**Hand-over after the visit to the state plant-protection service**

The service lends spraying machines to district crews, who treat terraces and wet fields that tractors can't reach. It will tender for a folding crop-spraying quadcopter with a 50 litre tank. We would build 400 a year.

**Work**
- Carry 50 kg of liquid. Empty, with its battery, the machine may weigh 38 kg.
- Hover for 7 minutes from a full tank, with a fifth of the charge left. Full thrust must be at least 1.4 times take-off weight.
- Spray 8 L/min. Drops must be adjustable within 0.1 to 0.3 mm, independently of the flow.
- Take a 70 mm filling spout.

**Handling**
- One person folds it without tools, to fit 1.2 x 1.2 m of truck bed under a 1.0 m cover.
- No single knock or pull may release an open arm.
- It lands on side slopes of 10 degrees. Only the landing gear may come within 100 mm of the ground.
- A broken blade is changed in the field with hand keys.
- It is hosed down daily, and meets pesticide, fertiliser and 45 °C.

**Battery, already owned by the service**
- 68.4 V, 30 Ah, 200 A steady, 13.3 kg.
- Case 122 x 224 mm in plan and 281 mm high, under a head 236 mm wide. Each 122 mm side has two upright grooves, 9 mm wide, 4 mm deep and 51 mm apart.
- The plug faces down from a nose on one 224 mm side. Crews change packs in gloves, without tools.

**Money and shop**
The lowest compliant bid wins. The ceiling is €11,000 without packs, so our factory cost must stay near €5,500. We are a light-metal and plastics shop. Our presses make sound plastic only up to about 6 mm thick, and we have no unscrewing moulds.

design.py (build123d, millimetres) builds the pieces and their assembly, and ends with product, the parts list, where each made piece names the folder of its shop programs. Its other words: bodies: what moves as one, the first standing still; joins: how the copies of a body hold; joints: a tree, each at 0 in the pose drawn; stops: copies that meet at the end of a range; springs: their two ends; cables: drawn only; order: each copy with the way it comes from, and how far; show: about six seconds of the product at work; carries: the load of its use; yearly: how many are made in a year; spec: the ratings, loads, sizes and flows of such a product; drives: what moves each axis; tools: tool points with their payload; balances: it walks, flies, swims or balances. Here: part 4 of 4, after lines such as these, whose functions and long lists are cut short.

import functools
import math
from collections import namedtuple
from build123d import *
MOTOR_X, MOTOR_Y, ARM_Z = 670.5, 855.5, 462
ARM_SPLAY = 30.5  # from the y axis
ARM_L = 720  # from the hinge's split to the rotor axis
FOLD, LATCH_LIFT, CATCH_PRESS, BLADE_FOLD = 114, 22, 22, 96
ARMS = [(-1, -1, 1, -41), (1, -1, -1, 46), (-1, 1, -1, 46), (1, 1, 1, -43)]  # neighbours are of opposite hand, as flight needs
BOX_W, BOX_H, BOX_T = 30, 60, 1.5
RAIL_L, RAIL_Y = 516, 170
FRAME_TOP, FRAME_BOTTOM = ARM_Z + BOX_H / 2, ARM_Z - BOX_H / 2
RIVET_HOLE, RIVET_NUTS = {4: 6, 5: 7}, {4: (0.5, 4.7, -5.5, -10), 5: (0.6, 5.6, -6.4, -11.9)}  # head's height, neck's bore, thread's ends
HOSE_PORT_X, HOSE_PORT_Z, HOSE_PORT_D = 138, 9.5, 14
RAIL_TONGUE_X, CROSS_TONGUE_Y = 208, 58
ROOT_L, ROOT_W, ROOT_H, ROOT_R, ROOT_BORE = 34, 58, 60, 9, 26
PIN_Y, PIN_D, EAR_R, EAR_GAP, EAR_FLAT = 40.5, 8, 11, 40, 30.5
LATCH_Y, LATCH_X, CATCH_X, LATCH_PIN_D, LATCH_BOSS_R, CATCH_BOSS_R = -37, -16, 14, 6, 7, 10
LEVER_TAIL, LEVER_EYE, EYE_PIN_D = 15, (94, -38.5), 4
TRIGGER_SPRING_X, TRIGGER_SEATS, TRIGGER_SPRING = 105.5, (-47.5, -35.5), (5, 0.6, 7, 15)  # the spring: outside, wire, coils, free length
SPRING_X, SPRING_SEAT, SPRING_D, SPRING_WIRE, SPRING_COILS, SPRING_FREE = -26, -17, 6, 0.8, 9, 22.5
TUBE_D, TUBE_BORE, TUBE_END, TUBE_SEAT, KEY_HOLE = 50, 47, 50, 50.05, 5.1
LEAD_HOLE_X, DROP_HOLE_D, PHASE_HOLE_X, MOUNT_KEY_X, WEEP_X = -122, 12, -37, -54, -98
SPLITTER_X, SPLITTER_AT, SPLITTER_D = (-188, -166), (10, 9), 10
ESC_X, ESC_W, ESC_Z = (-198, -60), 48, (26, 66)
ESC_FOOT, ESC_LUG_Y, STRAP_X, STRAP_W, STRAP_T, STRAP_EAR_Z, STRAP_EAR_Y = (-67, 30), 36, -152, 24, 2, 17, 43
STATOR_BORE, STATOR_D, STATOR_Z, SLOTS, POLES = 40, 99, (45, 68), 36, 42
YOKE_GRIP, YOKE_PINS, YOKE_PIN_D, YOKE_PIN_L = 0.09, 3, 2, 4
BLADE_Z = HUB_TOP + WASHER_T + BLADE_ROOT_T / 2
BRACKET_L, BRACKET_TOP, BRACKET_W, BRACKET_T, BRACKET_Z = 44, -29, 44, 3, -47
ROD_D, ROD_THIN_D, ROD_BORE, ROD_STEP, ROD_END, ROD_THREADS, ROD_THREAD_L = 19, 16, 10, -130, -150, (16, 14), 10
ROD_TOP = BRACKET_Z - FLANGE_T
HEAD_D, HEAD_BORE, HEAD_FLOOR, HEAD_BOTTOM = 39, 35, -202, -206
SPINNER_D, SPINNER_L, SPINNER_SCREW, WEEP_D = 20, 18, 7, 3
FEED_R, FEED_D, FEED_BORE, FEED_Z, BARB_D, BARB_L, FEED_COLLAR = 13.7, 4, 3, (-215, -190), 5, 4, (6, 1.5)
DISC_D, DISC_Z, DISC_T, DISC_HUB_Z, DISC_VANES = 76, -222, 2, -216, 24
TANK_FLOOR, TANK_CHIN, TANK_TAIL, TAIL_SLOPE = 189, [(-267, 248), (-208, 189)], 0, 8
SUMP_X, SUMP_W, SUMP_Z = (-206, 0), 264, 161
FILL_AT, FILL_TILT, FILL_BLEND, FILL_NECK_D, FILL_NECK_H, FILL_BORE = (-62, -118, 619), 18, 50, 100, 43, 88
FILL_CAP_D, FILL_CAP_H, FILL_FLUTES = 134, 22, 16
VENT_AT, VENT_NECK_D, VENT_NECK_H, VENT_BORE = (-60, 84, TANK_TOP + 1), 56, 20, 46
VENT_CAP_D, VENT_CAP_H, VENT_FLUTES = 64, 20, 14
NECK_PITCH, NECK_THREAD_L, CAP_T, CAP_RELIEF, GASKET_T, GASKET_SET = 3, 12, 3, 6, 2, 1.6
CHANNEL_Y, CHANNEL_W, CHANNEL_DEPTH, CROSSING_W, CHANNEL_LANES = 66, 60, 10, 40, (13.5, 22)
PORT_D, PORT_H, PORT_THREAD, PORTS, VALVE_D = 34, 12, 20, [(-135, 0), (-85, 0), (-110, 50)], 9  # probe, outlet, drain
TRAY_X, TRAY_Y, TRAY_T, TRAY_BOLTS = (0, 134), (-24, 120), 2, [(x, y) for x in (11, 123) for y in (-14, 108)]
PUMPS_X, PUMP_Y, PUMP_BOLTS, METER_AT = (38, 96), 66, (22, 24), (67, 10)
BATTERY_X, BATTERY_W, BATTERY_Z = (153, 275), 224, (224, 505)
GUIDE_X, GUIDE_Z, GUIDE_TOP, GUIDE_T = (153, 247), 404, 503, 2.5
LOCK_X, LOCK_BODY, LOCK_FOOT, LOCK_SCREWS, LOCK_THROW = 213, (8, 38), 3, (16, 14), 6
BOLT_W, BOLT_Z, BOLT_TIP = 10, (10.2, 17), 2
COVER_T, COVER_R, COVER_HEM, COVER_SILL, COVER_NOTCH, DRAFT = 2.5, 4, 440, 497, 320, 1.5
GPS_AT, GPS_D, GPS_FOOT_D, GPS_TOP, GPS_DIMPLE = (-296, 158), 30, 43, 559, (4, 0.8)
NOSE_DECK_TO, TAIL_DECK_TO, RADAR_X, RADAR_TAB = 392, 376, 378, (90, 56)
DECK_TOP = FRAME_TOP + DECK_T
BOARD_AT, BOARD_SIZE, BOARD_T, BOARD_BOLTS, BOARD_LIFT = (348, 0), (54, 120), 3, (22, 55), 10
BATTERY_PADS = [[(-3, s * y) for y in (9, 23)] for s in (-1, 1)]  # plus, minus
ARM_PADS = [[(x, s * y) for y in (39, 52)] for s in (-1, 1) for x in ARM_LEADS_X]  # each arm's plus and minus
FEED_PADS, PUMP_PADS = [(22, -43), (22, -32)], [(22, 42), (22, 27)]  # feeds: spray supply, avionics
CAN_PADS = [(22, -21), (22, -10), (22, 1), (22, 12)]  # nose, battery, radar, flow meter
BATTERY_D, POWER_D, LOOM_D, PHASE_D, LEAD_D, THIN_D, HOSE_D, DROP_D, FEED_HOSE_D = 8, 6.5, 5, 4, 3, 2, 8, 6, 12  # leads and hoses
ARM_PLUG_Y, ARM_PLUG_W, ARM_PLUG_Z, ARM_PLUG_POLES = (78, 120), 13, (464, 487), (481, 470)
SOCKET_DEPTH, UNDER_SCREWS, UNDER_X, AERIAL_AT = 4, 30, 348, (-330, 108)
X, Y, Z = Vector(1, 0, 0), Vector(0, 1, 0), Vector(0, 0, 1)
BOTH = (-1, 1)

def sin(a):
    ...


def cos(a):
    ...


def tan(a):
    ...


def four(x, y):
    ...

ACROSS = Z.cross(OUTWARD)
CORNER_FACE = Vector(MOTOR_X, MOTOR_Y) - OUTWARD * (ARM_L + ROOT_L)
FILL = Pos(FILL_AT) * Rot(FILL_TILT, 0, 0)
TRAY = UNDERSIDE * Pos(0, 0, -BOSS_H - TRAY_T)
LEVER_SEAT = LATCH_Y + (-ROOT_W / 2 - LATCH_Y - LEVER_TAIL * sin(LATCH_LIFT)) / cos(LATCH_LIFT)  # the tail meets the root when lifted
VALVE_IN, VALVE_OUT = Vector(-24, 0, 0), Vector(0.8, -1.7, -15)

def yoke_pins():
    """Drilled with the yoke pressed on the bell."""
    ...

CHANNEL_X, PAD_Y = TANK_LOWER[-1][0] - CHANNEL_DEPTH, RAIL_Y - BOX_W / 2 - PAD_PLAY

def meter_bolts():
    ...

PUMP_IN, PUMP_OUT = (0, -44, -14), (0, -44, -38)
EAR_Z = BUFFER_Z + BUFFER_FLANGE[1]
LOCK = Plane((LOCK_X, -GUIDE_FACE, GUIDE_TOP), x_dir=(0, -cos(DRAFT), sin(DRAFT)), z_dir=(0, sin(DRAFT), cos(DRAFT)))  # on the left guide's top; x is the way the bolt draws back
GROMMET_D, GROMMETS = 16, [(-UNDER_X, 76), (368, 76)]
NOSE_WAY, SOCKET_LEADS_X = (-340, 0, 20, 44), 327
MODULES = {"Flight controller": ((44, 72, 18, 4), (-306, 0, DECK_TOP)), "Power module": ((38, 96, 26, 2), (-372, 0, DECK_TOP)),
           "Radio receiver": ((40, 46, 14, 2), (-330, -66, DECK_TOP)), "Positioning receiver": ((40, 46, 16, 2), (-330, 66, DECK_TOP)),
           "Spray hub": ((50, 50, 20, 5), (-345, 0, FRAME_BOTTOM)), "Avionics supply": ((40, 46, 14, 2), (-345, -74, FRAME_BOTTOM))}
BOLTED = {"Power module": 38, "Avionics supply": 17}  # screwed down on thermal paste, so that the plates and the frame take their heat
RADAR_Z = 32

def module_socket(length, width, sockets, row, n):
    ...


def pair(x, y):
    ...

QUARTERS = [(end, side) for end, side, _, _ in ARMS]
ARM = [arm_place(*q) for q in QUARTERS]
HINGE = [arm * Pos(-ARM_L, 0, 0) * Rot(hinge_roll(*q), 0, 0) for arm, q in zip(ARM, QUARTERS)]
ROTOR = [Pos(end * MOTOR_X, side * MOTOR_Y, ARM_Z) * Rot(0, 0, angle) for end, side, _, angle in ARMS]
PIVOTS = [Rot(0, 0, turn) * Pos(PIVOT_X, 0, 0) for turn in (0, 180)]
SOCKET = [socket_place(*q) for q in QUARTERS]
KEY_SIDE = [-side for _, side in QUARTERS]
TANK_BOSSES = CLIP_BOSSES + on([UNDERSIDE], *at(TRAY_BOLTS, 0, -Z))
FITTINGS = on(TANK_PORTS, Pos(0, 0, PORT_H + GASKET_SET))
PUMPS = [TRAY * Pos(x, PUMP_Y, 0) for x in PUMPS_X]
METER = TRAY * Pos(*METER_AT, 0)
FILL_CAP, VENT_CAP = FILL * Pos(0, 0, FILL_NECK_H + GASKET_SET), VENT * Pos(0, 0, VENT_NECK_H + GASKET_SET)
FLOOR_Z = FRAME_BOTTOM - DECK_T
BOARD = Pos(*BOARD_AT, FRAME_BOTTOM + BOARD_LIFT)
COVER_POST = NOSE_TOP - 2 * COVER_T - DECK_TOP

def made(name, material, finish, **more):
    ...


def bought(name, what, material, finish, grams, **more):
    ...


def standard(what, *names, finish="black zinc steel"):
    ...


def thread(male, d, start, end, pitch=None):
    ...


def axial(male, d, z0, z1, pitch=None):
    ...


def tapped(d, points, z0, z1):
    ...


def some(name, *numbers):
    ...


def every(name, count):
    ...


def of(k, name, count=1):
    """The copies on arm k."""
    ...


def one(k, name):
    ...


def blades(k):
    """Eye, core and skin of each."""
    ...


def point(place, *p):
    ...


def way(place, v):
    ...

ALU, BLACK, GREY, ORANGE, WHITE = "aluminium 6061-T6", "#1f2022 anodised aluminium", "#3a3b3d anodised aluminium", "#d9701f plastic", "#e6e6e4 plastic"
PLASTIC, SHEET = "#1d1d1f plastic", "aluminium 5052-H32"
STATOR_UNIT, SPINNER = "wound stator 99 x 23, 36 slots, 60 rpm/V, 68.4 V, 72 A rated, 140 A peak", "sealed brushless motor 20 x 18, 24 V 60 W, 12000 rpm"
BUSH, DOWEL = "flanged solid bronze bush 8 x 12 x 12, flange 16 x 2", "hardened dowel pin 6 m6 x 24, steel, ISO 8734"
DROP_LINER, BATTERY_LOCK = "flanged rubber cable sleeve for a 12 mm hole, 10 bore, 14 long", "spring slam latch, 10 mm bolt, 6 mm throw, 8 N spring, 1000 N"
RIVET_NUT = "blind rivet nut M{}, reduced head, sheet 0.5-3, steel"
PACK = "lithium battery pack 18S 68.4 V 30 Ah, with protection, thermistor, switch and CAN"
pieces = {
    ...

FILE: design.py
    **made("Rod bracket", "aluminium 6063-T6", BLACK), **made("Rod flange", ALU, BLACK, threads=[axial(False, ROD_THREADS[0], ROD_TOP, BRACKET_Z, 1)]),
    **made("Drop rod", ALU, GREY, threads=[axial(True, ROD_THREADS[0], ROD_TOP + 2, ROD_TOP + ROD_THREAD_L, 1), axial(True, ROD_THREADS[1], ROD_END - 2, ROD_END - ROD_THREAD_L, 1)]),
    **made("Atomizer cone", ALU, GREY, threads=[axial(False, ROD_THREADS[1], ROD_END, ROD_END - 8, 1)]),
    **made("Atomizer housing", ALU, GREY), **made("Feed tube", "stainless steel 316", "stainless steel"),
    **made("Atomizer shroud", "PA6-GF30", PLASTIC), **made("Atomizer disc", "acetal (POM)", PLASTIC),
    **made("Tank", "HDPE", WHITE), **made("Tank boss", "HDPE", WHITE), **made("Tank port", "HDPE", WHITE, threads=[axial(False, PORT_THREAD, 0, PORT_H, 1.5)]),
    **made("Filler neck", "HDPE", WHITE, threads=[axial(True, FILL_NECK_D, FILL_NECK_H, FILL_NECK_H - NECK_THREAD_L, NECK_PITCH)]),
    **made("Vent neck", "HDPE", WHITE, threads=[axial(True, VENT_NECK_D, VENT_NECK_H, VENT_NECK_H - NECK_THREAD_L, NECK_PITCH)]),
    **made("Fill cap", "PP", "#2a2a2c plastic", threads=[axial(False, FILL_NECK_D, -CAP_RELIEF, CAP_T - FILL_CAP_H, NECK_PITCH)]),
    **made("Vent cap", "PP", "#f4f4f2 plastic", threads=[axial(False, VENT_NECK_D, -CAP_RELIEF, CAP_T - VENT_CAP_H, NECK_PITCH)]),
    **made("Fill gasket", "rubber FKM", "black rubber"), **made("Vent gasket", "rubber FKM", "black rubber"), **made("Pump tray", SHEET, BLACK), **made("Hose clip", SHEET, BLACK),
    **made("Tank spacer", "stainless steel 303", "stainless steel"), **made("Left guide", "PA6-GF30", PLASTIC), **made("Right guide", "PA6-GF30", PLASTIC),
    **made("Nose cover", "ASA", ORANGE), **made("Tail cover", "ASA", ORANGE),
    **made("Nose deck", SHEET, BLACK), **made("Tail deck", SHEET, BLACK), **made("Nose floor", SHEET, BLACK), **made("Tail floor", SHEET, BLACK),
    **made("Power board", "FR4", "green"), **made("Board tub", "PA6-GF30 V0", PLASTIC), **made("Lead clamp", "acetal (POM)", PLASTIC),
    **bought("Arm tube", "carbon fibre tube 50 x 47, ends ground h9, cut and drilled", "carbon fibre", "#2b2c2e plastic", 270),
    **bought("Stator", STATOR_UNIT, "electrical steel", "steel", 495), **bought("Winding", STATOR_UNIT, "copper", "copper", 275),

    **bought("Magnet ring", "neodymium magnet ring 106 x 100 x 23, 42 poles", "neodymium", "nickel", 141),
    **bought("Motor controller", "potted brushless motor controller 18S, 100 A rated, 200 A peak, CAN", "aluminium", BLACK, 350, threads=tapped(4, pair(STRAP_X, ESC_LUG_Y), STRAP_EAR_Z + 1, STRAP_EAR_Z + 11)),
    **bought("Arm lamp", "sealed LED position lamp 12 V 1 W", "PC", "#4a4d50 plastic", 9),
    **bought("Drip valve", "solenoid angle valve 2/2, 24 V 3 W, push-in 8 and 6", "PPS", PLASTIC, 35, threads=[thread(False, 4, (0, TUBE_BORE / 2, 0), (0, TUBE_BORE / 2 - 7.5, 0))]),
    **bought("Loom splitter", "sealed cable splitter, one lead to four", "TPU", PLASTIC, 2),
    **bought("Atomizer motor", SPINNER, "aluminium", BLACK, 32, threads=tapped(3, pair(0, SPINNER_SCREW), HEAD_FLOOR, HEAD_FLOOR + 5.5)),
    **bought("Atomizer shaft", SPINNER, "stainless steel", "stainless steel", 7, threads=[axial(True, 4, DISC_Z + 1, DISC_Z - 6)]),
    **bought("Atomizer seal", "O-ring 32 x 1.5, FKM", "rubber FKM", "black rubber", 0.4),
    **bought("Hinge pin", "shoulder screw 8 x 60, M6, ISO 7379, 12.9", "alloy steel 12.9", "black zinc steel", 31, threads=[axial(True, 6, -ROOT_H - 2.6, -ROOT_H - 11)]),
    **bought("Hinge bush", BUSH, "bronze", "bronze", 7.2), **bought("Ear bush", BUSH, "bronze", "bronze", 7.2),
    **bought("Hinge washer", "conical spring washer DIN 6796 M6, drawn as fitted", "spring steel", "black zinc steel", 1.4),
    **bought("Latch pin", DOWEL, "hardened steel, 60 HRC", "ground steel", 5.3),
    **bought("Preload spring", "wave spring for a 32 mm bearing, 31.5 x 27, 60 N at 1.5, free 3", "spring steel", "steel", 0.8),
    **bought("Bell shim", "spacer ring 15 x 20 x 4", "steel", "steel", 4.2), **bought("Thrust washer", "large washer ISO 7093 M6", "stainless steel", "stainless steel", 2.8),
    **bought("Blade washer", "thrust washer 12 x 24 x 1.5, PTFE on a steel back", "steel", "steel", 3.8),
    **bought("Blade spring", "disc spring DIN 2093 C, 25 x 12.2 x 0.7, 600 N", "stainless spring steel", "stainless steel", 2, flexible=True),
    **bought("Port seal", "flat sealing ring 20 x 26 x 2, FKM", "rubber FKM", "black rubber", 0.8),
    **bought("Fill screen", "tank fill strainer basket 88 x 90", "PP", "#c9c9c4 plastic", 25), **bought("Vent valve", "duckbill vent valve for a 9 mm hole, silicone", "silicone", "#bfbfbf plastic", 0.7),
    **bought("Outlet filter", "tank outlet filter M20x1.5, self-closing, push-in 12", "acetal", PLASTIC, 22, threads=[axial(True, PORT_THREAD, 0, -PORT_H, 1.5)]),
    **bought("Drain valve", "drain cock M20x1.5, 11 bore", "PP", PLASTIC, 18, threads=[axial(True, PORT_THREAD, 0, -PORT_H, 1.5)]),
    **bought("Level probe", "liquid level probe M20x1.5, 5 V, switching output", "PP", PLASTIC, 20, threads=[axial(True, PORT_THREAD, 0, -PORT_H, 1.5)]),
    **bought("Pump", "brushless diaphragm pump 5 L/min, 68.4 V 60 W, with CAN driver and sealed plug", "PA6", PLASTIC, 340, threads=tapped(4, four(*PUMP_BOLTS), 0, -7.5)),
    **bought("Flow meter", "two-channel flow meter 10 L/min, 12 V, CAN, with 5 V level input and sealed plugs", "PPS", PLASTIC, 70, threads=tapped(4, [(x - METER_AT[0], 0) for x, y in meter_bolts()], 0, -7.5)),
    **bought("Suction hose", "polyurethane tube 12 x 8, cut", "TPU", PLASTIC, 1.6), **bought("Hose branch", "push-in Y branch with stem, 8 mm", "PBT", PLASTIC, 7),
    **bought("Battery case", PACK, "aluminium", "#9a9b9d paint", 12450), **bought("Battery foot", PACK, "PC-ABS", PLASTIC, 170),
    **bought("Battery head", PACK, "PC-ABS", "#3c3d40 plastic", 600), **bought("Battery lid", PACK, "aluminium", "#d5d6d8 paint", 80),
    **bought("Battery socket", "sealed anti-spark battery socket 100 V, 200 A rated, 400 A peak, with CAN pins and leads", "PBT-GF30 V0", PLASTIC, 130),
    **bought("Socket buffer", "rubber mounting bush half for a 9 mm hole, with M4 steel sleeve", "rubber EPDM", "black rubber", 0.9),
    **bought("Battery lock", BATTERY_LOCK, "aluminium", BLACK, 24), **bought("Lock bolt", BATTERY_LOCK, "stainless steel", "blackened steel", 23),
    **bought("Arm plug", "sealed, keyed two-pole plug pair 100 V, 120 A", "PA66", PLASTIC, 26),
    **bought("Potting", "two-part polyurethane potting resin, 1.2 W/mK, poured", "polyurethane resin", PLASTIC, 85),
    **bought("Flight controller", "flight controller with IMU and barometer, two 5 V inputs, 3 W, IP67", "aluminium", BLACK, 87),
    **bought("Power module", "finned power module 18S to 24 V 15 A, with a separate 5 V 3 A, IP67", "aluminium", BLACK, 160, threads=tapped(4, pair(0, BOLTED["Power module"]), 0, 7.5)),
    **bought("Avionics supply", "power module 18S to 12 V 3 A and 5 V 3 A, IP67", "aluminium", BLACK, 45, threads=tapped(4, pair(0, BOLTED["Avionics supply"]), 0, 7.5)),
    **bought("Radio antenna", "stub antenna 2.4 GHz, 35 long, M6 stud, with coaxial lead", "TPU", PLASTIC, 6, threads=[axial(True, 6, 0, 8)]),
    **bought("Radio receiver", "control and video receiver 2.4 GHz, two antenna ports, 12 V 3 W, IP67", "aluminium", GREY, 50), **bought("Positioning receiver", "two-antenna RTK receiver, 5 V 2 W, IP67", "aluminium", GREY, 55),
    **bought("Spray hub", "CAN hub with four atomizer and valve drivers, 24 V, IP67", "aluminium", BLACK, 80), **bought("Positioning antenna", "helical GNSS antenna 25 x 26", "PC", PLASTIC, 14),
    **bought("Radar", "sealed 24 GHz radar, 12 V 2 W, CAN", "PC", PLASTIC, 70, threads=tapped(4, pair(0, UNDER_SCREWS), 0, 8)),
    **bought("Camera", "sealed FPV camera 1080p with LED lamps, 12 V 10 W", "aluminium", BLACK, 95, threads=tapped(4, pair(0, UNDER_SCREWS), 0, -8)),
    **bought("Grommet", "rubber grommet for a 16 mm hole, 16 x 12, 2 mm panel", "rubber", "black rubber", 1.4, flexible=True),
    **bought("Hose grommet", "rubber grommet for a 14 mm hole, 14 x 10, 1.5 mm panel", "rubber", "black rubber", 1.1, flexible=True),
    **bought("Cable liner", "flanged rubber cable sleeve for a 24 mm hole, 22 bore, 6 long", "rubber EPDM", "black rubber", 0.8, flexible=True),
    **bought("Hinge liner", "flanged rubber cable sleeve for a 24 mm hole, 22 bore, 12 long", "rubber EPDM", "black rubber", 1.3, flexible=True),
    **bought("Corner liner", "flanged rubber cable sleeve for a 24 x 40 slot, 6 long", "rubber EPDM", "black rubber", 1.2, flexible=True),
    **bought("Drop liner", DROP_LINER, "rubber EPDM", "black rubber", 0.8, flexible=True), **bought("Phase liner", DROP_LINER, "rubber EPDM", "black rubber", 0.8, flexible=True),
    **bought("Cable tie", "cable tie 2.5 x 100, nylon, 80 N", "PA66", PLASTIC, 0.3, flexible=True),
    **bought("Stow strap", "polyester strap 25 x 1, 0.8 m, with cam buckle and steel end for M4", "polyester", PLASTIC, 45),
    **bought("Stow nut", RIVET_NUT.format(4), "zinc steel", "zinc steel", 1.1, threads=[axial(False, 4, *RIVET_NUTS[4][2:])]),
    **bought("Guide nut", RIVET_NUT.format(4), "zinc steel", "zinc steel", 1.1, threads=[axial(False, 4, *RIVET_NUTS[4][2:])]),
    **bought("Plug nut", RIVET_NUT.format(4), "zinc steel", "zinc steel", 1.1, threads=[axial(False, 4, *RIVET_NUTS[4][2:])]),
    **bought("Tank nut", RIVET_NUT.format(5), "zinc steel", "zinc steel", 1.6, threads=[axial(False, 5, *RIVET_NUTS[5][2:])]),
    **bought("Deck post", "hexagon standoff M4 x 60, female-female", "aluminium", "aluminium", 5, threads=[axial(False, 4, 0, 12), axial(False, 4, BOX_H - 12, BOX_H)]),
    **bought("Front cover post", "hexagon standoff M4 x 50 + 8, male-female", "aluminium", "aluminium", 5, threads=[axial(True, 4, 0, -8), axial(False, 4, COVER_POST - 12, COVER_POST)]),
    **bought("Rear cover post", "hexagon standoff M4 x 50, female-female", "aluminium", "aluminium", 4, threads=[axial(False, 4, 0, 12), axial(False, 4, COVER_POST - 12, COVER_POST)]),
    # Every thread in metal that has no lock nut is set with threadlocker, but blade bolts and plate screws have nylon locking patches.
    **standard("BEARING 6002", "Bearing outer ring", "Bearing inner ring", finish="steel"),  # sealed, 2RS, clearance C3; balls and seals left out
    **standard("ISO7380 M4x8", "Rail screw", "Pump screw", "Clip screw", "Post screw", "Module screw", "Sensor screw", "Nose screw"),
    **standard("ISO7380 M4x6", "Keeper screw"), **standard("ISO7380 M4x10", "Valve screw", "Plate screw"), **standard("ISO7380 M3x10", "Atomizer screw"),
    **standard("ISO7380 M3x8", "Cap screw"), **standard("ISO7380 M4x12", "Guide screw", "Lock screw", "Stow screw"), **standard("ISO7380 M4x20", "Plug screw"),
    **standard("ISO7380 M5x8", "Key screw", "Inner rail screw", "Cross screw"), **standard("ISO7380 M5x10", "Mount key screw"), **standard("ISO7380 M5x40", "Skid bolt", "Tank screw"),
    **standard("ISO7380 M6x12", "Thrust screw"), **standard("ISO7380 M8x30", "Blade bolt"),
    **standard("ISO4762 M2.5x8", "Cone screw"), **standard("ISO4762 M4x8", "Tray screw"), **standard("ISO4762 M4x10", "Strap screw", "Controller screw"), **standard("ISO4762 M4x12", "Flange screw"),
    **standard("ISO4762 M4x16", "Sleeve screw", "Mount screw"), **standard("ISO4762 M4x30", "Bracket bolt"), **standard("ISO4762 M4x70", "Deck bolt"),
    **standard("ISO4762 M5x12", "Motor screw"), **standard("ISO4762 M5x16", "Hub screw"), **standard("ISO4762 M6x20", "Root screw"), **standard("ISO4762 M6x65", "Socket bolt"),
    **standard("ISO10511 M4", "Bracket nut", "Disc nut", "Deck nut", "Lock nut"), **standard("ISO7040 M5", "Skid nut"), **standard("ISO7040 M6", "Hinge nut", "Catch nut"),
    **standard("ISO4035 M6", "Antenna nut"), **standard("ISO2338 2x4", "Yoke pin", finish="steel"), **standard("ISO2338 4x10", "Catch pivot"), **standard("INSERT M4x6", "Tank insert", finish="brass"),
    **standard("TAPPING 2.9x9.5", "Clamp screw", "Board screw"), **standard("TAPPING 4.2x13", "Tail screw"),
}

NAMES = ["front left", "rear left", "front right", "rear right"]
ON_ARM = {"Hinge sleeve": 1, "Hinge bush": 2, "Catch pin": 1, "Catch nut": 1, "Catch keeper": 1, "Keeper screw": 2, "Sleeve screw": 3, "Key screw": 1, "Arm tube": 1,
          "Cable liner": 1, "Loom splitter": 1, "Drip valve": 1, "Valve screw": 1, "Motor mount": 1, "Mount key screw": 1, "Phase liner": 1, "Preload spring": 1,
          "Mount screw": 3, "Tube cap": 1, "Cap screw": 2, "Arm lamp": 1, "Motor controller": 1, "Controller strap": 1, "Strap screw": 2, "Controller screw": 2, "Motor base": 1,
          "Motor screw": 4, "Stator": 1, "Winding": 1, "Bearing outer ring": 2, "Drop liner": 1, "Rod bracket": 1, "Bracket bolt": 2, "Bracket nut": 2, "Rod flange": 1, "Flange screw": 4,
          "Drop rod": 1, "Atomizer cone": 1, "Atomizer seal": 1, "Atomizer housing": 1, "Cone screw": 4, "Feed tube": 1, "Atomizer motor": 1, "Atomizer shroud": 1, "Atomizer screw": 2}
ON_ROTOR = {"Motor shaft": 1, "Bearing inner ring": 2, "Bearing spacer": 1, "Bell shim": 1, "Thrust washer": 1, "Thrust screw": 1, "Rotor bell": 1, "Rotor yoke": 1, "Yoke pin": 3, "Magnet ring": 1,
            "Propeller hub": 1, "Hub screw": 4, "Pivot bush": 2, "Blade washer": 4, "Blade spring": 2, "Hub plate": 1, "Blade bolt": 2, "Plate screw": 2}
ON_DISC = {"Atomizer shaft": 1, "Atomizer disc": 1, "Disc nut": 1}
BATTERY = ["Battery case-1", "Battery foot-1", "Battery head-1", "Battery lid-1"]
SWING_SKEW, STOW_SKEW = 50, 15  # rear blades point this far outward while their arm swings, and once it is folded


def stowed(k, skew=SWING_SKEW):
    """Safety catch pressed, latch lifted, and the blades folded back along the arm."""
    end, side, _, angle = ARMS[k]
    heading = math.degrees(math.atan2(side * cos(ARM_SPLAY), end * sin(ARM_SPLAY)))
    turn = (heading + 90 + side * skew * (end > 0) - angle) % 360
    return {f"{NAMES[k]} rotor": round(turn, 1), f"{NAMES[k]} blade 1": 90, f"{NAMES[k]} blade 2": -90, f"{NAMES[k]} catch": CATCH_PRESS, f"{NAMES[k]} latch": LATCH_LIFT}


bodies = {"frame": ["Side rail-1"], "battery": BATTERY, "lock bolt": ["Lock bolt-1"], "fill cap": ["Fill cap-1", "Fill gasket-1"], "vent cap": ["Vent cap-1", "Vent gasket-1", "Vent valve-1"]}
joints = [{"name": "battery", "type": "slide", "on": "frame", "moves": "battery", "at": [sum(BATTERY_X) / 2, 0, ARM_Z], "axis": Z, "range": [0, 300], "comes_out": True,
           "after": {"battery lock": LOCK_THROW}, "holds_by": ["Lock bolt-1", "Battery head-1"]},
          {"name": "battery lock", "type": "slide", "on": "frame", "moves": "lock bolt", "at": LOCK.from_local_coords((sum(LOCK_BODY) / 2, 0, sum(BOLT_Z) / 2)), "axis": LOCK.x_dir,
           "range": [0, LOCK_THROW], "holds_by": ["Battery lock-1", "Lock bolt-1"]}]
joints += [{"name": name, "type": "screw", "on": "frame", "moves": name, "at": place.position, "axis": way(place, Z), "pitch": NECK_PITCH, "range": [0, 2160], "comes_out": True}
           for name, place in (("fill cap", FILL_CAP), ("vent cap", VENT_CAP))]
joins = [["Tank-1", copy, "weld"] for copy in ["Filler neck-1", "Vent neck-1", *every("Tank port", len(PORTS)), *every("Tank boss", len(TANK_BOSSES))]]  # spin-welded
joins += [[one(n, "Tank insert"), one(n, "Tank boss"), "press"] for n in range(len(TANK_BOSSES))]  # knurled, and melted in hot
joins += [["Tank-1", rail, "rests"] for rail in every("Side rail", 2)]
joins += [["Fill gasket-1", "Fill cap-1", "press"], ["Vent gasket-1", "Vent cap-1", "press"]]  # they also catch behind the thread
joins += [["Battery foot-1", "Battery case-1", "glue"], ["Battery lid-1", "Battery head-1", "glue"]]
joins += [["Fill screen-1", "Filler neck-1", "rests"], ["Vent valve-1", "Vent cap-1", "snap"], ["Grommet-1", "Nose floor-1", "snap"], ["Grommet-2", "Tail floor-1", "snap"]]
joins += [[copy, one(n, "Side rail"), how] for n in range(2) for piece, count, how in (("Hose grommet", 2, "snap"), ("Guide nut", 4, "crimp"), ("Tank nut", 2, "crimp"), ("Stow nut", 1, "crimp")) for copy in of(n, piece, count)]
joins += [[copy, "Cross member-2", "crimp"] for copy in every("Plug nut", 2)] + [[copy, one(n, "Lead clamp"), "snap"] for n in range(2) for copy in of(n, "Arm plug", 2)]
joins += [["Potting-1", copy, "glue"] for copy in ("Power board-1", "Board tub-1")]  # the resin sticks to both
joins += [[one(n, tube), port, "press"] for n in range(len(PUMPS))  # push-in ports, whose collets grip
          for tube, port in (("Hose branch", one(n, "Pump")), ("Suction hose", one(n, "Pump")), ("Suction hose", "Flow meter-1"))]
joins += [[f"{name}-1", "Nose floor-1" if name == "Spray hub" else "Nose deck-1", "glue"] for name in MODULES if name not in BOLTED]  # on damping foam tape, which peels off
joins += [[copy, "Nose cover-1", "glue"] for copy in every("Positioning antenna", 2)]
stops, springs, drives = [{"joint": "battery", "at": 0, "between": ["Battery head-1", "Left guide-1"]}], [], []
for k, name in enumerate(NAMES):
    arm, rotor, disc, lever, catch = (f"{name} {what}" for what in ("arm", "rotor", "disc", "lever", "catch"))
    for body, carried in ((arm, ON_ARM), (rotor, ON_ROTOR), (disc, ON_DISC), (lever, {"Latch lever": 1, "Catch pivot": 1}), (catch, {"Safety catch": 1})):
        bodies[body] = [copy for piece, count in carried.items() for copy in of(k, piece, count)]
    first = {**stowed(k - 1), f"{NAMES[k - 1]} fold": FOLD} if ARMS[k][0] > 0 else {}
    # The latch holds only the open arm; folded, it is held by the pin's friction, and on the truck by the strap
    joints += [{"name": f"{name} fold", "type": "hinge", "on": "frame", "moves": arm, "at": point(HINGE[k], 0, PIN_Y, 0), "axis": way(HINGE[k], Z), "range": [0, FOLD],
                "after": {**first, **stowed(k)}, "holds_by": [one(k, "Latch lever"), one(k, "Catch pin")]},
               {"name": f"{name} latch", "type": "hinge", "on": "frame", "moves": lever, "at": point(HINGE[k], LATCH_X, LATCH_Y, 0), "axis": way(HINGE[k], -Z), "range": [0, LATCH_LIFT],
                "after": {catch: CATCH_PRESS}, "holds_by": [one(k, "Safety catch"), one(k, "Catch keeper")]},
               {"name": catch, "type": "hinge", "on": lever, "moves": catch, "at": point(HINGE[k], *LEVER_EYE, 0), "axis": way(HINGE[k], Z), "range": [0, CATCH_PRESS]},
               {"name": rotor, "type": "hinge", "on": arm, "moves": rotor, "at": point(ARM[k], 0, 0, STATOR_Z[0]), "axis": Z},
               {"name": disc, "type": "hinge", "on": arm, "moves": disc, "at": point(ARM[k], 0, 0, HEAD_FLOOR), "axis": Z}]
    stops += [{"joint": f"{name} fold", "at": limit, "between": [one(k, "Hinge sleeve"), one(k, "Hinge root")]} for limit in (0, FOLD)]
    stops += [{"joint": f"{name} latch", "at": limit, "between": [one(k, "Latch lever"), one(k, other)]} for limit, other in ((0, "Catch pin"), (LATCH_LIFT, "Hinge root"))]
    stops += [{"joint": catch, "at": limit, "between": [one(k, "Safety catch"), one(k, "Latch lever")]} for limit in (0, CATCH_PRESS)]
    for j, (eye, core, blade) in enumerate(blades(k)):
        bodies[f"{name} blade {j + 1}"] = [blade, core, eye]
        joins += [[core, eye, "overmould"], [blade, core, "overmould"], [blade, eye, "overmould"]]
        joints.append({"name": f"{name} blade {j + 1}", "type": "hinge", "on": rotor, "moves": f"{name} blade {j + 1}", "at": point(ROTOR[k] * PIVOTS[j], 0, 0, BLADE_Z), "axis": Z,
                       "range": [-BLADE_FOLD, BLADE_FOLD], "holds_by": [of(k, "Blade washer", 4)[2 * j + 1], blade]})
        stops += [{"joint": f"{name} blade {j + 1}", "at": s * BLADE_FOLD, "between": [blade, one(k, "Propeller hub")]} for s in BOTH]
    springs += [{"copy": one(k, piece), "from": [a, point(HINGE[k], x, ya, 0)], "to": [b, point(HINGE[k], x, yb, 0)]}
                for piece, x, a, ya, b, yb in (("Latch spring", SPRING_X, "frame", SPRING_SEAT, lever, LEVER_SEAT), ("Catch spring", TRIGGER_SPRING_X, lever, TRIGGER_SEATS[1], catch, TRIGGER_SEATS[0]))]
    # 60 rpm/V gives 0.16 N m/A. Hover at 90 kg: 220 N a rotor, 2100 rpm, 11.2 N m. The controller stops at 2700 rpm: 360 N, 18.5 N m.
    # The disc reaches 12000 rpm at a trickle, and 4700 to 7900 at the full 2.5 L/min, which gives drops of 0.15 to 0.24.
    drives += [{"joint": rotor, "by": [one(k, "Stator"), one(k, "Magnet ring")], "rated": 11.5, "peak": 22, "speed": 16200, "brake": False},
               {"joint": disc, "by": [one(k, "Atomizer motor"), one(k, "Atomizer shaft")], "rated": 0.03, "peak": 0.05, "speed": 72000, "brake": False}]
    joins += [[one(k, a), one(k, b), how] for a, b, how in (
        ("Latch pin", "Hinge root", "press"), ("Catch pivot", "Latch lever", "press"), ("Hinge sleeve", "Arm tube", "clamp"), ("Motor mount", "Arm tube", "clamp"),
        ("Controller strap", "Arm tube", "clamp"), ("Arm lamp", "Tube cap", "glue"), ("Stator", "Motor base", "glue"),
        ("Cable liner", "Arm tube", "press"), ("Drop liner", "Motor mount", "press"), ("Phase liner", "Motor base", "press"),
        ("Motor shaft", "Rotor bell", "press"), ("Rotor yoke", "Rotor bell", "press"), ("Magnet ring", "Rotor yoke", "glue"), ("Feed tube", "Atomizer housing", "glue"))]
    joins += [[one(k, piece), one(k // 2, ("Front corner", "Rear corner")[k % 2]), "press"] for piece in ("Corner liner", "Hinge liner")]
    joins += [[one(2 * k, "Bearing outer ring"), one(k, "Motor base"), "press"]]
    joins += [[copy, one(k, seat), "press"] for piece, count, seat in (("Hinge bush", 2, "Hinge sleeve"), ("Bearing inner ring", 2, "Motor shaft"), ("Yoke pin", YOKE_PINS, "Rotor yoke"))
              for copy in of(k, piece, count)]


def put(what, come=None, travel=30):
    step = {"put": [what] if isinstance(what, str) else what}
    return step if come is None else {**step, "from": come, "travel": travel}


def group(name, *steps):
    return {"group": name, "steps": list(steps)}


def frame_steps():
    steps = []
    for n, end, kind in ((0, -1, "Front"), (1, 1, "Rear")):
        inner, outer = (of(2 * n + face, "Cross screw", 6) + of(2 * n + 4 + face, "Cross screw", 6) for face in (0, 1))
        steps.append(group(f"{kind} end", put(f"Cross member-{n + 1}"), put(f"{kind} corner-1", -Y, 80), put(f"{kind} corner-2", Y, 80),
                           put(outer + some("Corner liner", n + 1, n + 3), X * end, 12), put(inner, X * -end, 12)))
    steps += [put("@Front end"), put(every("Side rail", 2), X, 60), put("@Rear end", X, 60), put(every("Plug nut", 2), Z, 15),
              group("left guide", put("Left guide-1"), put(["Battery lock-1", "Lock bolt-1"], LOCK.z_dir), put(every("Lock screw", 2), LOCK.z_dir),
                    {"put": every("Lock nut", 2), "path": [LOCK.z_dir * -8, Y * -40]})]
    for n, side in enumerate(BOTH):
        steps += [put(of(n, "Rail screw", 12), Y * side, 12), put(of(n, "Inner rail screw", 12), Y * -side, 12)]
        skid = [put(f"Skid-{n + 1}")]
        for k in (2 * n, 2 * n + 1):
            skid += [put(one(k, "Skid socket"), way(SOCKET[k], Z), 45), put(one(k, "Skid bolt"), way(SOCKET[k], Y), 45), put(one(k, "Skid nut"), way(SOCKET[k], -Y), 12)]
        steps += [group(f"skid {n + 1}", *skid), put(f"@skid {n + 1}", -Z), put(of(n, "Socket bolt", 4), Z, 70),
                  put(of(n, "Hose grommet", 2) + of(n, "Guide nut", 4) + of(n, "Tank nut", 2), Y * -side, 15),
                  put(("@left guide", "Right guide-1")[n], Y * -side), put(of(n, "Guide screw", 4), Y * -side, 55),
                  put(one(n, "Stow nut"), Y * side, 15), put(one(n, "Stow strap"), Y * side), put(one(n, "Stow screw"), Y * side, 15)]
    return steps


def deck_steps():
    """The socket's leads are soldered to the board before it is potted, so that floor and socket slide on together, one under the cross member and one over it."""
    return [group("nose floor", put("Nose floor-1"), put("Grommet-1", Z, 10), put("Radar-1", -X), put(some("Sensor screw", 1, 2), X, 12), put("Camera-1", -Z), put(some("Sensor screw", 3, 4), Z, 12),
                  put(["Spray hub-1", "Avionics supply-1"], Z), put(some("Module screw", 3, 4) + every("Radio antenna", 2), -Z, 12), put(every("Antenna nut", 2), Z, 12),
                  put(some("Deck post", 1, 2), Z), put(some("Post screw", 1, 2), -Z, 12)),
            group("board", put("Board tub-1"), put("Power board-1", Z), {"put": ["Potting-1"], "in_place": "poured"}),
            group("tail floor", put("Tail floor-1"), put("Grommet-2", Z, 10), {"put": ["Cable tie-1"], "in_place": "tied"}, put("Radar-2", -Z), put(some("Sensor screw", 5, 6), Z, 12),
                  put("@board", Z), put(every("Board screw", 4), -Z, 12), put(some("Deck post", 3, 4), Z), put(some("Post screw", 3, 4), -Z, 12),
                  put(every("Lead clamp", 2), Z), put(every("Clamp screw", 4), -Z, 12), put(every("Arm plug", 4), Z)),
            group("socket", put("Battery socket-1"), put(some("Socket buffer", 1, 2), -Z, 10), put(some("Socket buffer", 3, 4), Z, 10)),
            group("nose deck", put("Nose deck-1"), put("Power module-1", Z), put(some("Module screw", 1, 2), -Z, 12)),
            put("@nose floor", -Z, 70), put("@tail floor", X, 60), put("@socket", X, 60), put(every("Plug screw", 2), Z),
            put("@nose deck", Z), put("Tail deck-1", Z), put(every("Deck bolt", 4), -Z, 75), put(every("Deck nut", 2), Z, 12), put(some("Post screw", 5, 6), Z, 12),
            put(every("Front cover post", 2) + every("Rear cover post", 2), Z, 15), put(["Flight controller-1", "Radio receiver-1", "Positioning receiver-1"], Z)]


def motor_steps(k):
    lower, upper = ([ring[j] for ring in (of(k, "Bearing outer ring", 2), of(k, "Bearing inner ring", 2))] for j in (0, 1))
    return [group(f"bell {k + 1}", put(one(k, "Rotor bell")), put(one(k, "Motor shaft"), Z, 50), put(one(k, "Rotor yoke"), -Z),
                  *[put(pin, way(ROTOR[k], -hole.along), 10) for pin, hole in zip(of(k, "Yoke pin", YOKE_PINS), yoke_pins())], put(one(k, "Magnet ring"), -Z)),
            group(f"motor {k + 1}", put(one(k, "Motor base")), put(lower, -Z), put([one(k, piece) for piece in ("Bearing spacer", "Preload spring", "Phase liner")], Z), put(upper, Z, 15),
                  put([one(k, "Stator"), one(k, "Winding")], Z), put(one(k, "Bell shim"), Z, 10), put(f"@bell {k + 1}", Z, 45), put(one(k, "Thrust washer"), -Z, 15), put(one(k, "Thrust screw"), -Z, 20))]


def sprayer_steps(k):
    return [group(f"cone {k + 1}", put(one(k, "Atomizer cone")), put(one(k, "Atomizer seal"), -Z, 12)),
            group(f"atomizer {k + 1}", put(one(k, "Atomizer housing")), put(one(k, "Feed tube"), Z, 50), put([one(k, "Atomizer motor"), one(k, "Atomizer shaft")], Z, 60),
                  put(one(k, "Atomizer shroud"), -Z), put(of(k, "Atomizer screw", 2), -Z, 15), put(one(k, "Atomizer disc"), -Z, 20), put(one(k, "Disc nut"), -Z, 10),
                  put(f"@cone {k + 1}", Z, 20), put(of(k, "Cone screw", 4), Z, 30)),
            group(f"rod {k + 1}", put(one(k, "Rod bracket")), put(one(k, "Rod flange"), -Z), put(of(k, "Flange screw", 4), Z, 25), put(one(k, "Drop rod"), -Z, 15),
                  put(f"@atomizer {k + 1}", -Z, 15))]


def arm_steps(k):
    out, pin_side, pin = (way(HINGE[k], v) for v in (X, Y, Z))
    side, bushes, washers = way(ARM[k], Y), of(k, "Hinge bush", 2), of(k, "Blade washer", 4)
    pressed = {"at": point(HINGE[k], *LEVER_EYE, 0), "axis": pin, "angle": CATCH_PRESS}
    return [*motor_steps(k), *sprayer_steps(k),
            group(f"sleeve {k + 1}", put(one(k, "Hinge sleeve")), put(bushes[0], -pin, 15), put(bushes[1], pin, 15), put(one(k, "Catch keeper"), -pin_side), put(of(k, "Keeper screw", 2), -pin_side, 10)),
            put(one(k, "Hinge liner"), out, 15), put(one(k, "Hinge root"), out), put(of(k, "Root screw", 4), out, 50),
            put(f"@sleeve {k + 1}", out), put(one(k, "Hinge pin"), pin, 75), put(one(k, "Ear bush"), -pin), put(one(k, "Hinge washer"), -pin, 15), put(one(k, "Hinge nut"), -pin, 15),
            put(one(k, "Arm tube"), out, 80), put(one(k, "Key screw"), pin * KEY_SIDE[k], 12), put(of(k, "Sleeve screw", 3), pin, 20),
            put(one(k, "Latch spring"), -pin_side), put(one(k, "Latch lever"), -pin_side), put(one(k, "Latch pin"), pin), put(one(k, "Catch pin"), pin, 40), put(one(k, "Catch nut"), -pin, 15),
            put(one(k, "Catch spring"), -pin_side), {**put(one(k, "Safety catch"), -pin_side), "turn": pressed}, put(one(k, "Catch pivot"), pin, 15),
            put(one(k, "Motor mount"), out, 130), put(one(k, "Mount key screw"), Z, 15), put(of(k, "Mount screw", 3), -side, 20),
            put(one(k, "Loom splitter"), out, 250), put(one(k, "Drip valve"), out, 80), put(one(k, "Valve screw"), side, 12),
            put(one(k, "Tube cap"), out, 20), put(of(k, "Cap screw", 2), out, 12), put(one(k, "Arm lamp"), out, 20), put(f"@motor {k + 1}", Z), put(of(k, "Motor screw", 4), -Z, 15),
            put(one(k, "Cable liner"), Z, 12), put(one(k, "Motor controller"), Z), put(of(k, "Controller screw", 2), Z, 30), put(one(k, "Controller strap"), -Z, 50), put(of(k, "Strap screw", 2), -Z, 15),
            put(one(k, "Drop liner"), -Z, 20), put(f"@rod {k + 1}", -Z), put(of(k, "Bracket bolt", 2), -side, 35), put(of(k, "Bracket nut", 2), side, 12),
            put(one(k, "Propeller hub"), Z), put(of(k, "Hub screw", 4), Z, 20), put(of(k, "Pivot bush", 2), Z), put(washers[0::2], Z, 20),
            *[step for eye, core, blade in blades(k) for step in (group(f"moulded {blade}", put(eye), put(core, Z), put(blade, Z)), put(f"@moulded {blade}", Z))],
            put(washers[1::2], Z, 10), put(of(k, "Blade spring", 2), Z, 10), put(one(k, "Hub plate"), Z), put(of(k, "Blade bolt", 2) + of(k, "Plate screw", 2), Z, 35)]


def tank_steps():
    up, fill = way(TRAY, Z), way(FILL, Z)
    walls = [(some("Tank boss", 1, 2, 3), X), (some("Tank boss", 4, 5, 6, 7), -up)]
    return [group("pumps", put("Pump tray-1"), put(every("Pump", 2), -up), put(every("Pump screw", 8), up, 12), put(every("Suction hose", 2), -Y, 15), put("Flow meter-1", -Y), put(some("Pump screw", 9, 10), up, 12), put(every("Hose branch", 2), -Y, 45)),
            group("tank", put("Tank-1"), put("Filler neck-1", fill), put("Vent neck-1", Z), put(every("Tank port", 3), -Z), *[put(bosses, come) for bosses, come in walls],
                  *[put([b.replace("boss", "insert") for b in bosses], come, 10) for bosses, come in walls],
                  put(every("Port seal", 3), -Z, 10), put(["Outlet filter-1", "Level probe-1", "Drain valve-1"], -Z, 75), put("@pumps", -up), put(every("Tray screw", 4), -up, 12),
                  put(every("Hose clip", 3), X), put(every("Clip screw", 3), X, 15), put("Fill screen-1", fill, 95)),
            put("@tank", Z, 400), *[put(of(n, piece, 2), Y * side, 45) for n, side in enumerate(BOTH) for piece in ("Tank spacer", "Tank screw")],
            group("fill cap", put("Fill cap-1"), put("Fill gasket-1", -fill, 25)), put("@fill cap", fill, 25),
            group("vent cap", put("Vent cap-1"), put("Vent gasket-1", -Z, 25), put("Vent valve-1", Z, 12)), put("@vent cap", Z, 25)]


order = [*frame_steps(), *deck_steps(), *[step for k in range(len(ARMS)) for step in arm_steps(k)], *tank_steps(),
         group("nose", put("Nose cover-1"), put(every("Positioning antenna", 2), -Z, 60)), put("@nose", Z, 140), put(every("Nose screw", 4), Z, 15),
         put("Tail cover-1", Z, 100), put(every("Tail screw", 4), -Z, 16), {**put(BATTERY, Z, 330), "aside": {"Lock bolt-1": LOCK.x_dir * LOCK_THROW}}]

# ---------------------------------------------------------------- cables and hoses
RED, DARK, HOSE = "#b3261e plastic", "black rubber", "#25272a plastic"
BEND = 3.1  # radius, in diameters
COIL_X, COIL_R, COIL_TURNS = (-660, -210), 14, 4  # the slack that a fold takes lies coiled in the tube
# across and up in the hinge's way; angle in the coil
LANES = {"plus": (-4.3, 3.4, 135), "minus": (-4.3, -3.4, 225), "hose": (4, -4.5, 315), "loom": (4, 7, 45)}
TONGUE_Y, HOSE_X = RAIL_Y, CHANNEL_X + HOSE_D / 2
INSIDE_BOLT, OUTSIDE_BOLT, THROUGH_Z, RAIL_LANE_Z = 158.5, 171, 13.5, 22  # lanes past the skid's bolt in a corner block, and along the rail


def cable(d, finish, *runs):
    """Runs of (body, corners); each corner is rounded."""
    path = [(body, Vector(p)) for body, corners in runs for p in corners]
    ways = [(b - a).normalized() for (_, a), (_, b) in zip(path, path[1:])]
    through = [[*path[0], ways[0]]]
    for (body, p), come, go in zip(path[1:], ways, ways[1:]):
        reach = max(BEND * d * tan(come.get_angle(go) / 2), 2)
        through += [[body, p - come * reach, come], [body, p + go * reach, go]]
    return {"d": d, "finish": finish, "through": through + [[*path[-1], ways[-1]]]}


def fixed(d, finish, *corners):
    return cable(d, finish, ("frame", corners))


def quarter(end, side, *points):
    return [Vector(end * x, side * y, ARM_Z + z) for x, y, z in points]


def along_arm(k, *points):
    end, side = QUARTERS[k]
    return [point(ARM[k], x, end * side * y, z) for x, y, z in points]


def into_arm(k, lane, y, *last):
    """From a line at y in the corner block: through the hinge, round the coil, and on by the last points."""
    u, z, angle = LANES[lane]
    mouth, steps = CORNER_FACE + ACROSS * u, 6 * COIL_TURNS
    coil = [(COIL_X[0] + n * (COIL_X[1] - COIL_X[0]) / steps, COIL_R * cos(angle + 60 * n), COIL_R * sin(angle + 60 * n)) for n in range(steps + 1)]
    inside = quarter(*QUARTERS[k], (mouth.X - (mouth.Y - y) * tan(ARM_SPLAY), y, z)) + along_arm(k, (-ARM_L - 8, u, z))
    return ("frame", inside), (f"{NAMES[k]} arm", along_arm(k, (16 - ARM_L, u, z), *coil, *last))


def on_board(pad):
    return point(BOARD, *pad, BOARD_T)


def socket(name, row, n):
    (length, width, height, sockets), place = MODULES[name]
    return Vector(place) + Vector(*module_socket(length, width, sockets, row, n), height - SOCKET_DEPTH)


def over(p, z):
    return Vector(p.X, p.Y, z)


def arch(d, a, b, z):
    return fixed(d, DARK, a, over(a, z), over(b, z), b)


def supply_leads(k):
    """From the board to the arm's plug, and from there to its controller. A front arm's pass through the rear corner and the rail."""
    (end, side), made_up = QUARTERS[k], []
    for lane, finish, pad, high, pole in zip(("plus", "minus"), (RED, DARK), ARM_PADS[k], ARM_PLUG_POLES, (1, -1)):
        start, z = on_board(pad), LANES[lane][1]
        mouths = [Vector(start.X, side * y, high) for y in ARM_PLUG_Y]
        route = [mouths[1], mouths[1] + Y * side * 8]
        if end > 0:
            route += quarter(1, side, (start.X, INSIDE_BOLT, z + 1))
        else:
            route += quarter(1, side, (start.X, OUTSIDE_BOLT, pole * THROUGH_Z), (255, OUTSIDE_BOLT, pole * THROUGH_Z), (205, OUTSIDE_BOLT, pole * RAIL_LANE_Z))
            route += quarter(-1, side, (40, 174, pole * RAIL_LANE_Z), *[(x, 168, z - 9 * (pole < 0)) for x in (RAIL_TONGUE_X, 250)])
        last = [(-175, 3.4 * pole - 2, 3), (LEAD_HOLE_X - 4, 3.4 * pole - 2, 3), (LEAD_HOLE_X - 4, 3.4 * pole - 2, ESC_Z[0])]
        made_up += [fixed(POWER_D, finish, start, over(start, high), mouths[0]), cable(POWER_D, finish, ("frame", route), *into_arm(k, lane, INSIDE_BOLT if end > 0 else TONGUE_Y, *last))]
    return made_up


def arm_loom(k):
    """From the hub to the splitter in the tube."""
    end, side = QUARTERS[k]
    start, y, z = socket("Spray hub", -end, 2 + 2 * side), 167 if end < 0 else OUTSIDE_BOLT, 11 if end < 0 else THROUGH_Z + 2
    route = [start, over(start, ARM_Z + z), *quarter(-1, side, (4 - start.X, y, z))]
    if end > 0:
        route += quarter(-1, side, (RAIL_TONGUE_X, y, z), (150, 163, 12)) + quarter(1, side, (40, 168, 9), (110, TONGUE_Y, 0), (160, TONGUE_Y, 0), (RAIL_TONGUE_X + 6, TONGUE_Y, 6))
    return cable(LOOM_D, DARK, ("frame", route), *into_arm(k, "loom", y if end < 0 else TONGUE_Y, (SPLITTER_X[0], *SPLITTER_AT)))


def arm_hose(k):
    """From its branch, round the pumps, up and across the tank's back, through the rail and the arm to the valve."""
    end, side = QUARTERS[k]
    outer, y = end * side > 0, CHANNEL_Y + side * CHANNEL_LANES[end > 0]
    mouth, across, port = point(PUMPS[side < 0] * Pos(PUMP_OUT), -6.5 * end * side, -5, 0), -CHANNEL_LANES[0] * end, -HOSE_PORT_Z * end
    turn, x, z = -28 - 9 * outer - 22 * (side > 0), TRAY_X[1] + 13 + 9 * outer, TANK_FLOOR - 14 * (side > 0)
    route = [mouth, Vector(mouth.X, turn, mouth.Z), Vector(x, turn, z), Vector(x, y, z), Vector(TRAY_X[1] + 5, y, TANK_FLOOR + 32), Vector(HOSE_X, y, TANK_FLOOR + 62), Vector(HOSE_X, y, ARM_Z + across)]
    route += quarter(1, side, (HOSE_X, 118, across), (HOSE_PORT_X, 145, port), (HOSE_PORT_X, 178.5, port), (HOSE_PORT_X + 38 * end, 178.5, port))
    route += quarter(end, side, *([(45, 178.5, port)] if end < 0 else []), (RAIL_TONGUE_X + 2, TONGUE_Y, LANES["hose"][1]))
    return cable(HOSE_D, HOSE, ("frame", route), *into_arm(k, "hose", TONGUE_Y, (-170, 0, -14), (-85, 0, -14), (-45, 0, 0), (VALVE_IN.X + 10, 0, 0)))


def head_cables(k):
    """The phases hang slack in the tube, so that their bullet plugs can be drawn out at the controller's hole."""
    (end, side), (y, z), top, x = QUARTERS[k], SPLITTER_AT, ESC_Z[0], SPLITTER_X[1]
    hand, (ox, oy, oz) = end * side, VALVE_OUT
    runs = [(DROP_D, HOSE, [(ox, oy, oz + 10), (ox, oy, ROD_END - 12), (FEED_R, 0, ROD_END - 33), (FEED_R, 0, FEED_Z[1] - 2 * BARB_L)]),
            (THIN_D, DARK, [(x, hand * (y - 2), z + 2), (LEAD_HOLE_X, hand * (y - 2), z + 2), (LEAD_HOLE_X, hand * (y - 2), top)]),
            (THIN_D, DARK, [(x, hand * (y + 2), z + 2), (0, hand * (y + 2), z + 6), (22, 0, z + 9), (22, 0, z)]),
            (THIN_D, DARK, [(x, hand * y, z), (-15, hand * y, z + 1.5), (10, hand * 4, z + 1.5), (TUBE_END - 6, hand * 4, z + 1.5)]),
            (THIN_D, DARK, [(x, hand * (y + 2), z - 2), (-60, hand * 14, -8), (-22, 3.3, -18), (0, 3.3, -18), (0, 3.3, HEAD_FLOOR + SPINNER_L)])]
    for n, dx in ((-1, -1.2), (0, 2.4), (1, -1.2)):
        drop, rise = (PHASE_HOLE_X + dx, 2.1 * n), (LEAD_HOLE_X + 6, 4.2 * n)
        runs.append((PHASE_D, DARK, [(*drop, STATOR_Z[0] - 4.5), (*drop, 8), (-60, 4.2 * n, 8), (-90, 4.2 * n, -6), (*rise, -6), (*rise, top)]))
    return [cable(d, finish, (f"{NAMES[k]} arm", [point(ARM[k], *p) for p in corners])) for d, finish, corners in runs]


def to_nose(d, pad, n, z, *last):
    """The nth lead through the left clamp's window, both left corners and the rail."""
    start, rise, lane = on_board(pad), 4.5 * n - 3, math.copysign(RAIL_LANE_Z + 2, z) + z - math.copysign(THROUGH_Z, z)
    corner = [(346, INSIDE_BOLT, z), (273, INSIDE_BOLT, z), (263, 165.5, z), (RAIL_TONGUE_X + 4, 165.5, lane), (170, 162, lane)]
    route = [start, over(start, ARM_Z + rise), *quarter(1, -1, (start.X, 66, rise), (352 - 5 * n, 83, -8 - n), (352 - 5 * n, 114, -8 - n), (346, 141, z), *corner)]
    return fixed(d, DARK, *route, *quarter(-1, -1, *corner[::-1]), *last)


def from_board(d, pad, n, *last):
    """The nth lead down through the floor's grommet."""
    start, hole, z = on_board(pad), Vector(*GROMMETS[1]) + Vector(2.5 - 5 * (n % 2), 5 * (n // 2) - 2.5), ARM_Z + 5 * n
    return fixed(d, DARK, start, over(start, z), over(hole, z), over(hole, FRAME_BOTTOM + 3), over(hole, Vector(last[0]).Z), *last)


def tank_lead(d, pad, n, *last):
    """Along the far side of the battery, and down the tank's corner to a sealed plug."""
    y, z = 136 - 5 * n, GUIDE_Z - 8 - 5 * n
    return from_board(d, pad, n, (300, y, z), (141, y, z), (141, y, Vector(last[0]).Z + 12), *last)


def through_deck(d, low, under, hole, above, high):
    """From a place under the nose deck, through its window, to one on it."""
    return fixed(d, DARK, *low, over(Vector(low[-1]), under), (*hole, under), (*hole, above), over(high, above), high)

def tail_cables():
    made_up = []
    for pads, finish, d in ((BATTERY_PADS[0], RED, BATTERY_D), (BATTERY_PADS[1], DARK, BATTERY_D), (CAN_PADS[1:2], DARK, LEAD_D)):
        for end in map(on_board, pads):
            start = Vector(SOCKET_LEADS_X, end.Y if d == BATTERY_D else 0, EAR_Z)
            made_up.append(fixed(d, finish, start, start - Z * 10, *([over(end, ARM_Z - 1)] if d == BATTERY_D else [over(end, ARM_Z + 20)]), end))
    for n, pump in enumerate(PUMPS):
        made_up.append(tank_lead(PHASE_D, PUMP_PADS[n], n, point(pump, 26, 78 - 5 * n, -27), point(pump, 0, 78 - 5 * n, -27), point(pump, 0, 60, -27)))
    probe, outlet = point(FITTINGS[0], 0, 0, 12), FITTINGS[1] * Pos(0, 0, 16)
    inlet, radar = point(METER, -47, 0, PUMP_IN[2]), Vector(UNDER_X + 6, 40, FLOOR_Z - 4)
    return made_up + [tank_lead(LEAD_D, CAN_PADS[3], 2, point(METER, 62, 100, -22), point(METER, 62, 0, -13), point(METER, 45, 0, -13)),
                      fixed(LEAD_D, DARK, point(METER, -36, -11, -10), point(METER, -36, -26, -10), probe + Vector(60, -26, -12), probe - Z * 12, probe),
                      fixed(FEED_HOSE_D, HOSE, point(outlet, -16, 0, 0), point(outlet, -41, 0, 0), point(METER, -74, 0, PUMP_IN[2]), inlet),
                      from_board(THIN_D, CAN_PADS[2], 3, (radar.X, 30, radar.Z - 18), (radar.X, 30, radar.Z - 10))]


def nose_cables():
    spray, avionics, link, front = socket("Power module", 1, 0), socket("Avionics supply", -1, 0), socket("Spray hub", 1, 1), socket("Spray hub", -1, 3)
    made_up = [to_nose(PHASE_D, FEED_PADS[0], 0, THROUGH_Z, (-346, -90, ARM_Z + 17), (-336, -15, ARM_Z + 17), (-336, -15, DECK_TOP + 38), over(spray, DECK_TOP + 38), spray),
               to_nose(LEAD_D, FEED_PADS[1], 1, -THROUGH_Z, (-350, -115, ARM_Z - 4), over(avionics, ARM_Z - 4), avionics),
               to_nose(LEAD_D, CAN_PADS[0], 2, 3.5 - THROUGH_Z, (-344, -115, ARM_Z + 2), (-344, -20, ARM_Z + 2), over(link, ARM_Z + 2), link),
               fixed(LEAD_D, DARK, (-RADAR_X - 4, 40, FLOOR_Z + RADAR_Z), (-RADAR_X - 4, 58, FLOOR_Z + RADAR_Z), (front.X - 4, 58, ARM_Z + 18), over(front, ARM_Z + 18), front),
               through_deck(LEAD_D, [(-UNDER_X, 52, FLOOR_Z - 14), (*GROMMETS[0], FLOOR_Z - 14)], ARM_Z + 22, (-345, 12), DECK_TOP + 24, socket("Radio receiver", -1, 1)),
               through_deck(THIN_D, [socket("Avionics supply", 1, 1)], ARM_Z + 22, (-333, -8), DECK_TOP + 26, socket("Flight controller", -1, 1)),
               arch(LEAD_D, socket("Avionics supply", -1, 1), socket("Spray hub", -1, 1), ARM_Z + 20),
               arch(PHASE_D, socket("Spray hub", 1, 2), socket("Power module", 1, 1), DECK_TOP + 38),
               arch(THIN_D, socket("Spray hub", 1, 3), socket("Flight controller", -1, 2), DECK_TOP + 26)]
    made_up += [arch(d, socket(name, row, n), socket("Flight controller", *to), DECK_TOP + rise)
                for d, name, row, n, to, rise in ((THIN_D, "Power module", -1, 1, (1, 2), 44), (LEAD_D, "Radio receiver", 1, 1, (-1, 0), 30), (LEAD_D, "Positioning receiver", 1, 0, (-1, 3), 30))]
    for side in BOTH:
        foot, plug = Vector(GPS_AT[0], side * GPS_AT[1], GPS_TOP - COVER_T - 32), socket("Positioning receiver", side, 1)
        made_up += [fixed(THIN_D, DARK, foot, foot - Z * 14, (-325, side * 115, DECK_TOP + 48), over(plug, DECK_TOP + 48), plug),
                    through_deck(THIN_D, [(AERIAL_AT[0], side * AERIAL_AT[1], FLOOR_Z + 8)], ARM_Z + 26, (-341, 19.5 * side), DECK_TOP + 32, socket("Radio receiver", side, 0))]
    return made_up


cables = tail_cables() + nose_cables() + [each for k in range(len(ARMS)) for each in (*supply_leads(k), arm_loom(k), arm_hose(k), *head_cables(k))]
running = {f"{name} {what}": hand * turn for name, (_, _, hand, _) in zip(NAMES, ARMS) for what, turn in (("rotor", 1440), ("disc", 2880))}
stowing = {joint: value + running.get(joint, 0) for k in range(len(ARMS)) for joint, value in stowed(k).items()}
product = {
    "name": "Folding 50 L crop-spraying quadcopter", "yearly": 400, "pieces": pieces, "bodies": bodies, "joins": joins, "joints": joints, "stops": stops, "springs": springs,
    "drives": drives, "balances": True, "order": order,
    "tools": [{"on": "Tank-1", "at": [FILL_AT[0], 0, FRAME_BOTTOM], "payload_kg": 50}],
    "carries": [{"on": ["Tank-1"], "newtons": 500}],
    # Rail 68.4 V, 175 A in loaded hover, 355 A for seconds: battery (own switch and protection), socket, two 6 AWG leads a pole, soldered into the potted power board.
    #   Power board, 8 AWG pair, keyed 120 A plug: each motor controller (42 A in hover, 87 A peak), then three phase leads (70 A, 116 A) to its winding. No brakes or encoders.
    #   Power board, a fuse each: both pumps (1 A), the power module (4 A) and the avionics supply (0.6 A).
    # Rail 24 V 15 A: power module, spray hub, arm looms and their splitters, each atomizer motor (2.5 A) and drip valve. The looms also carry the controllers' CAN, and 12 V for the arm lamps.
    # Rails 12 V and 5 V, 3 A each: avionics supply, flight controller, both receivers, camera; the power module backs up the flight controller's 5 V.
    # CAN with 12 V from the hub: forward radar; by the power board, battery, terrain radar, pumps and flow meter, which reads the level probe.
    # Leads under 6 mm, other than the phases, have several cores; their sealed, keyed plugs are left out
    # Stop: the remote disarms the controllers, and the battery's switch cuts every rail.
    "cables": cables,
    "show": [{"move": running, "seconds": 3, "steady": True},
             {"move": {joint: value for joint, value in stowing.items() if joint.endswith(("rotor", "catch"))}, "seconds": 0.6},
             {"move": {joint: value for joint, value in stowing.items() if not joint.endswith(("rotor", "catch"))}, "seconds": 1},
             {"move": {f"{name} fold": FOLD for name in NAMES[0::2]}, "seconds": 1.2},
             {"move": {f"{name} fold": FOLD for name in NAMES[1::2]}, "seconds": 1.2},
             {"move": {rotor: stowed(k, STOW_SKEW)[rotor] + running[rotor] for k in (1, 3) for rotor in [f"{NAMES[k]} rotor"]}, "seconds": 0.5}],
    "spec": {"grams": 38000, "volts": 68.4, "watts": 11600,
             "flows": [{"of": "water", "bar": 3, "in": [*PORTS[1], SUMP_Z + 30], "out": point(ARM[0], FEED_R, 0, FEED_Z[0] + 1), "bore": FEED_BORE}]},
}
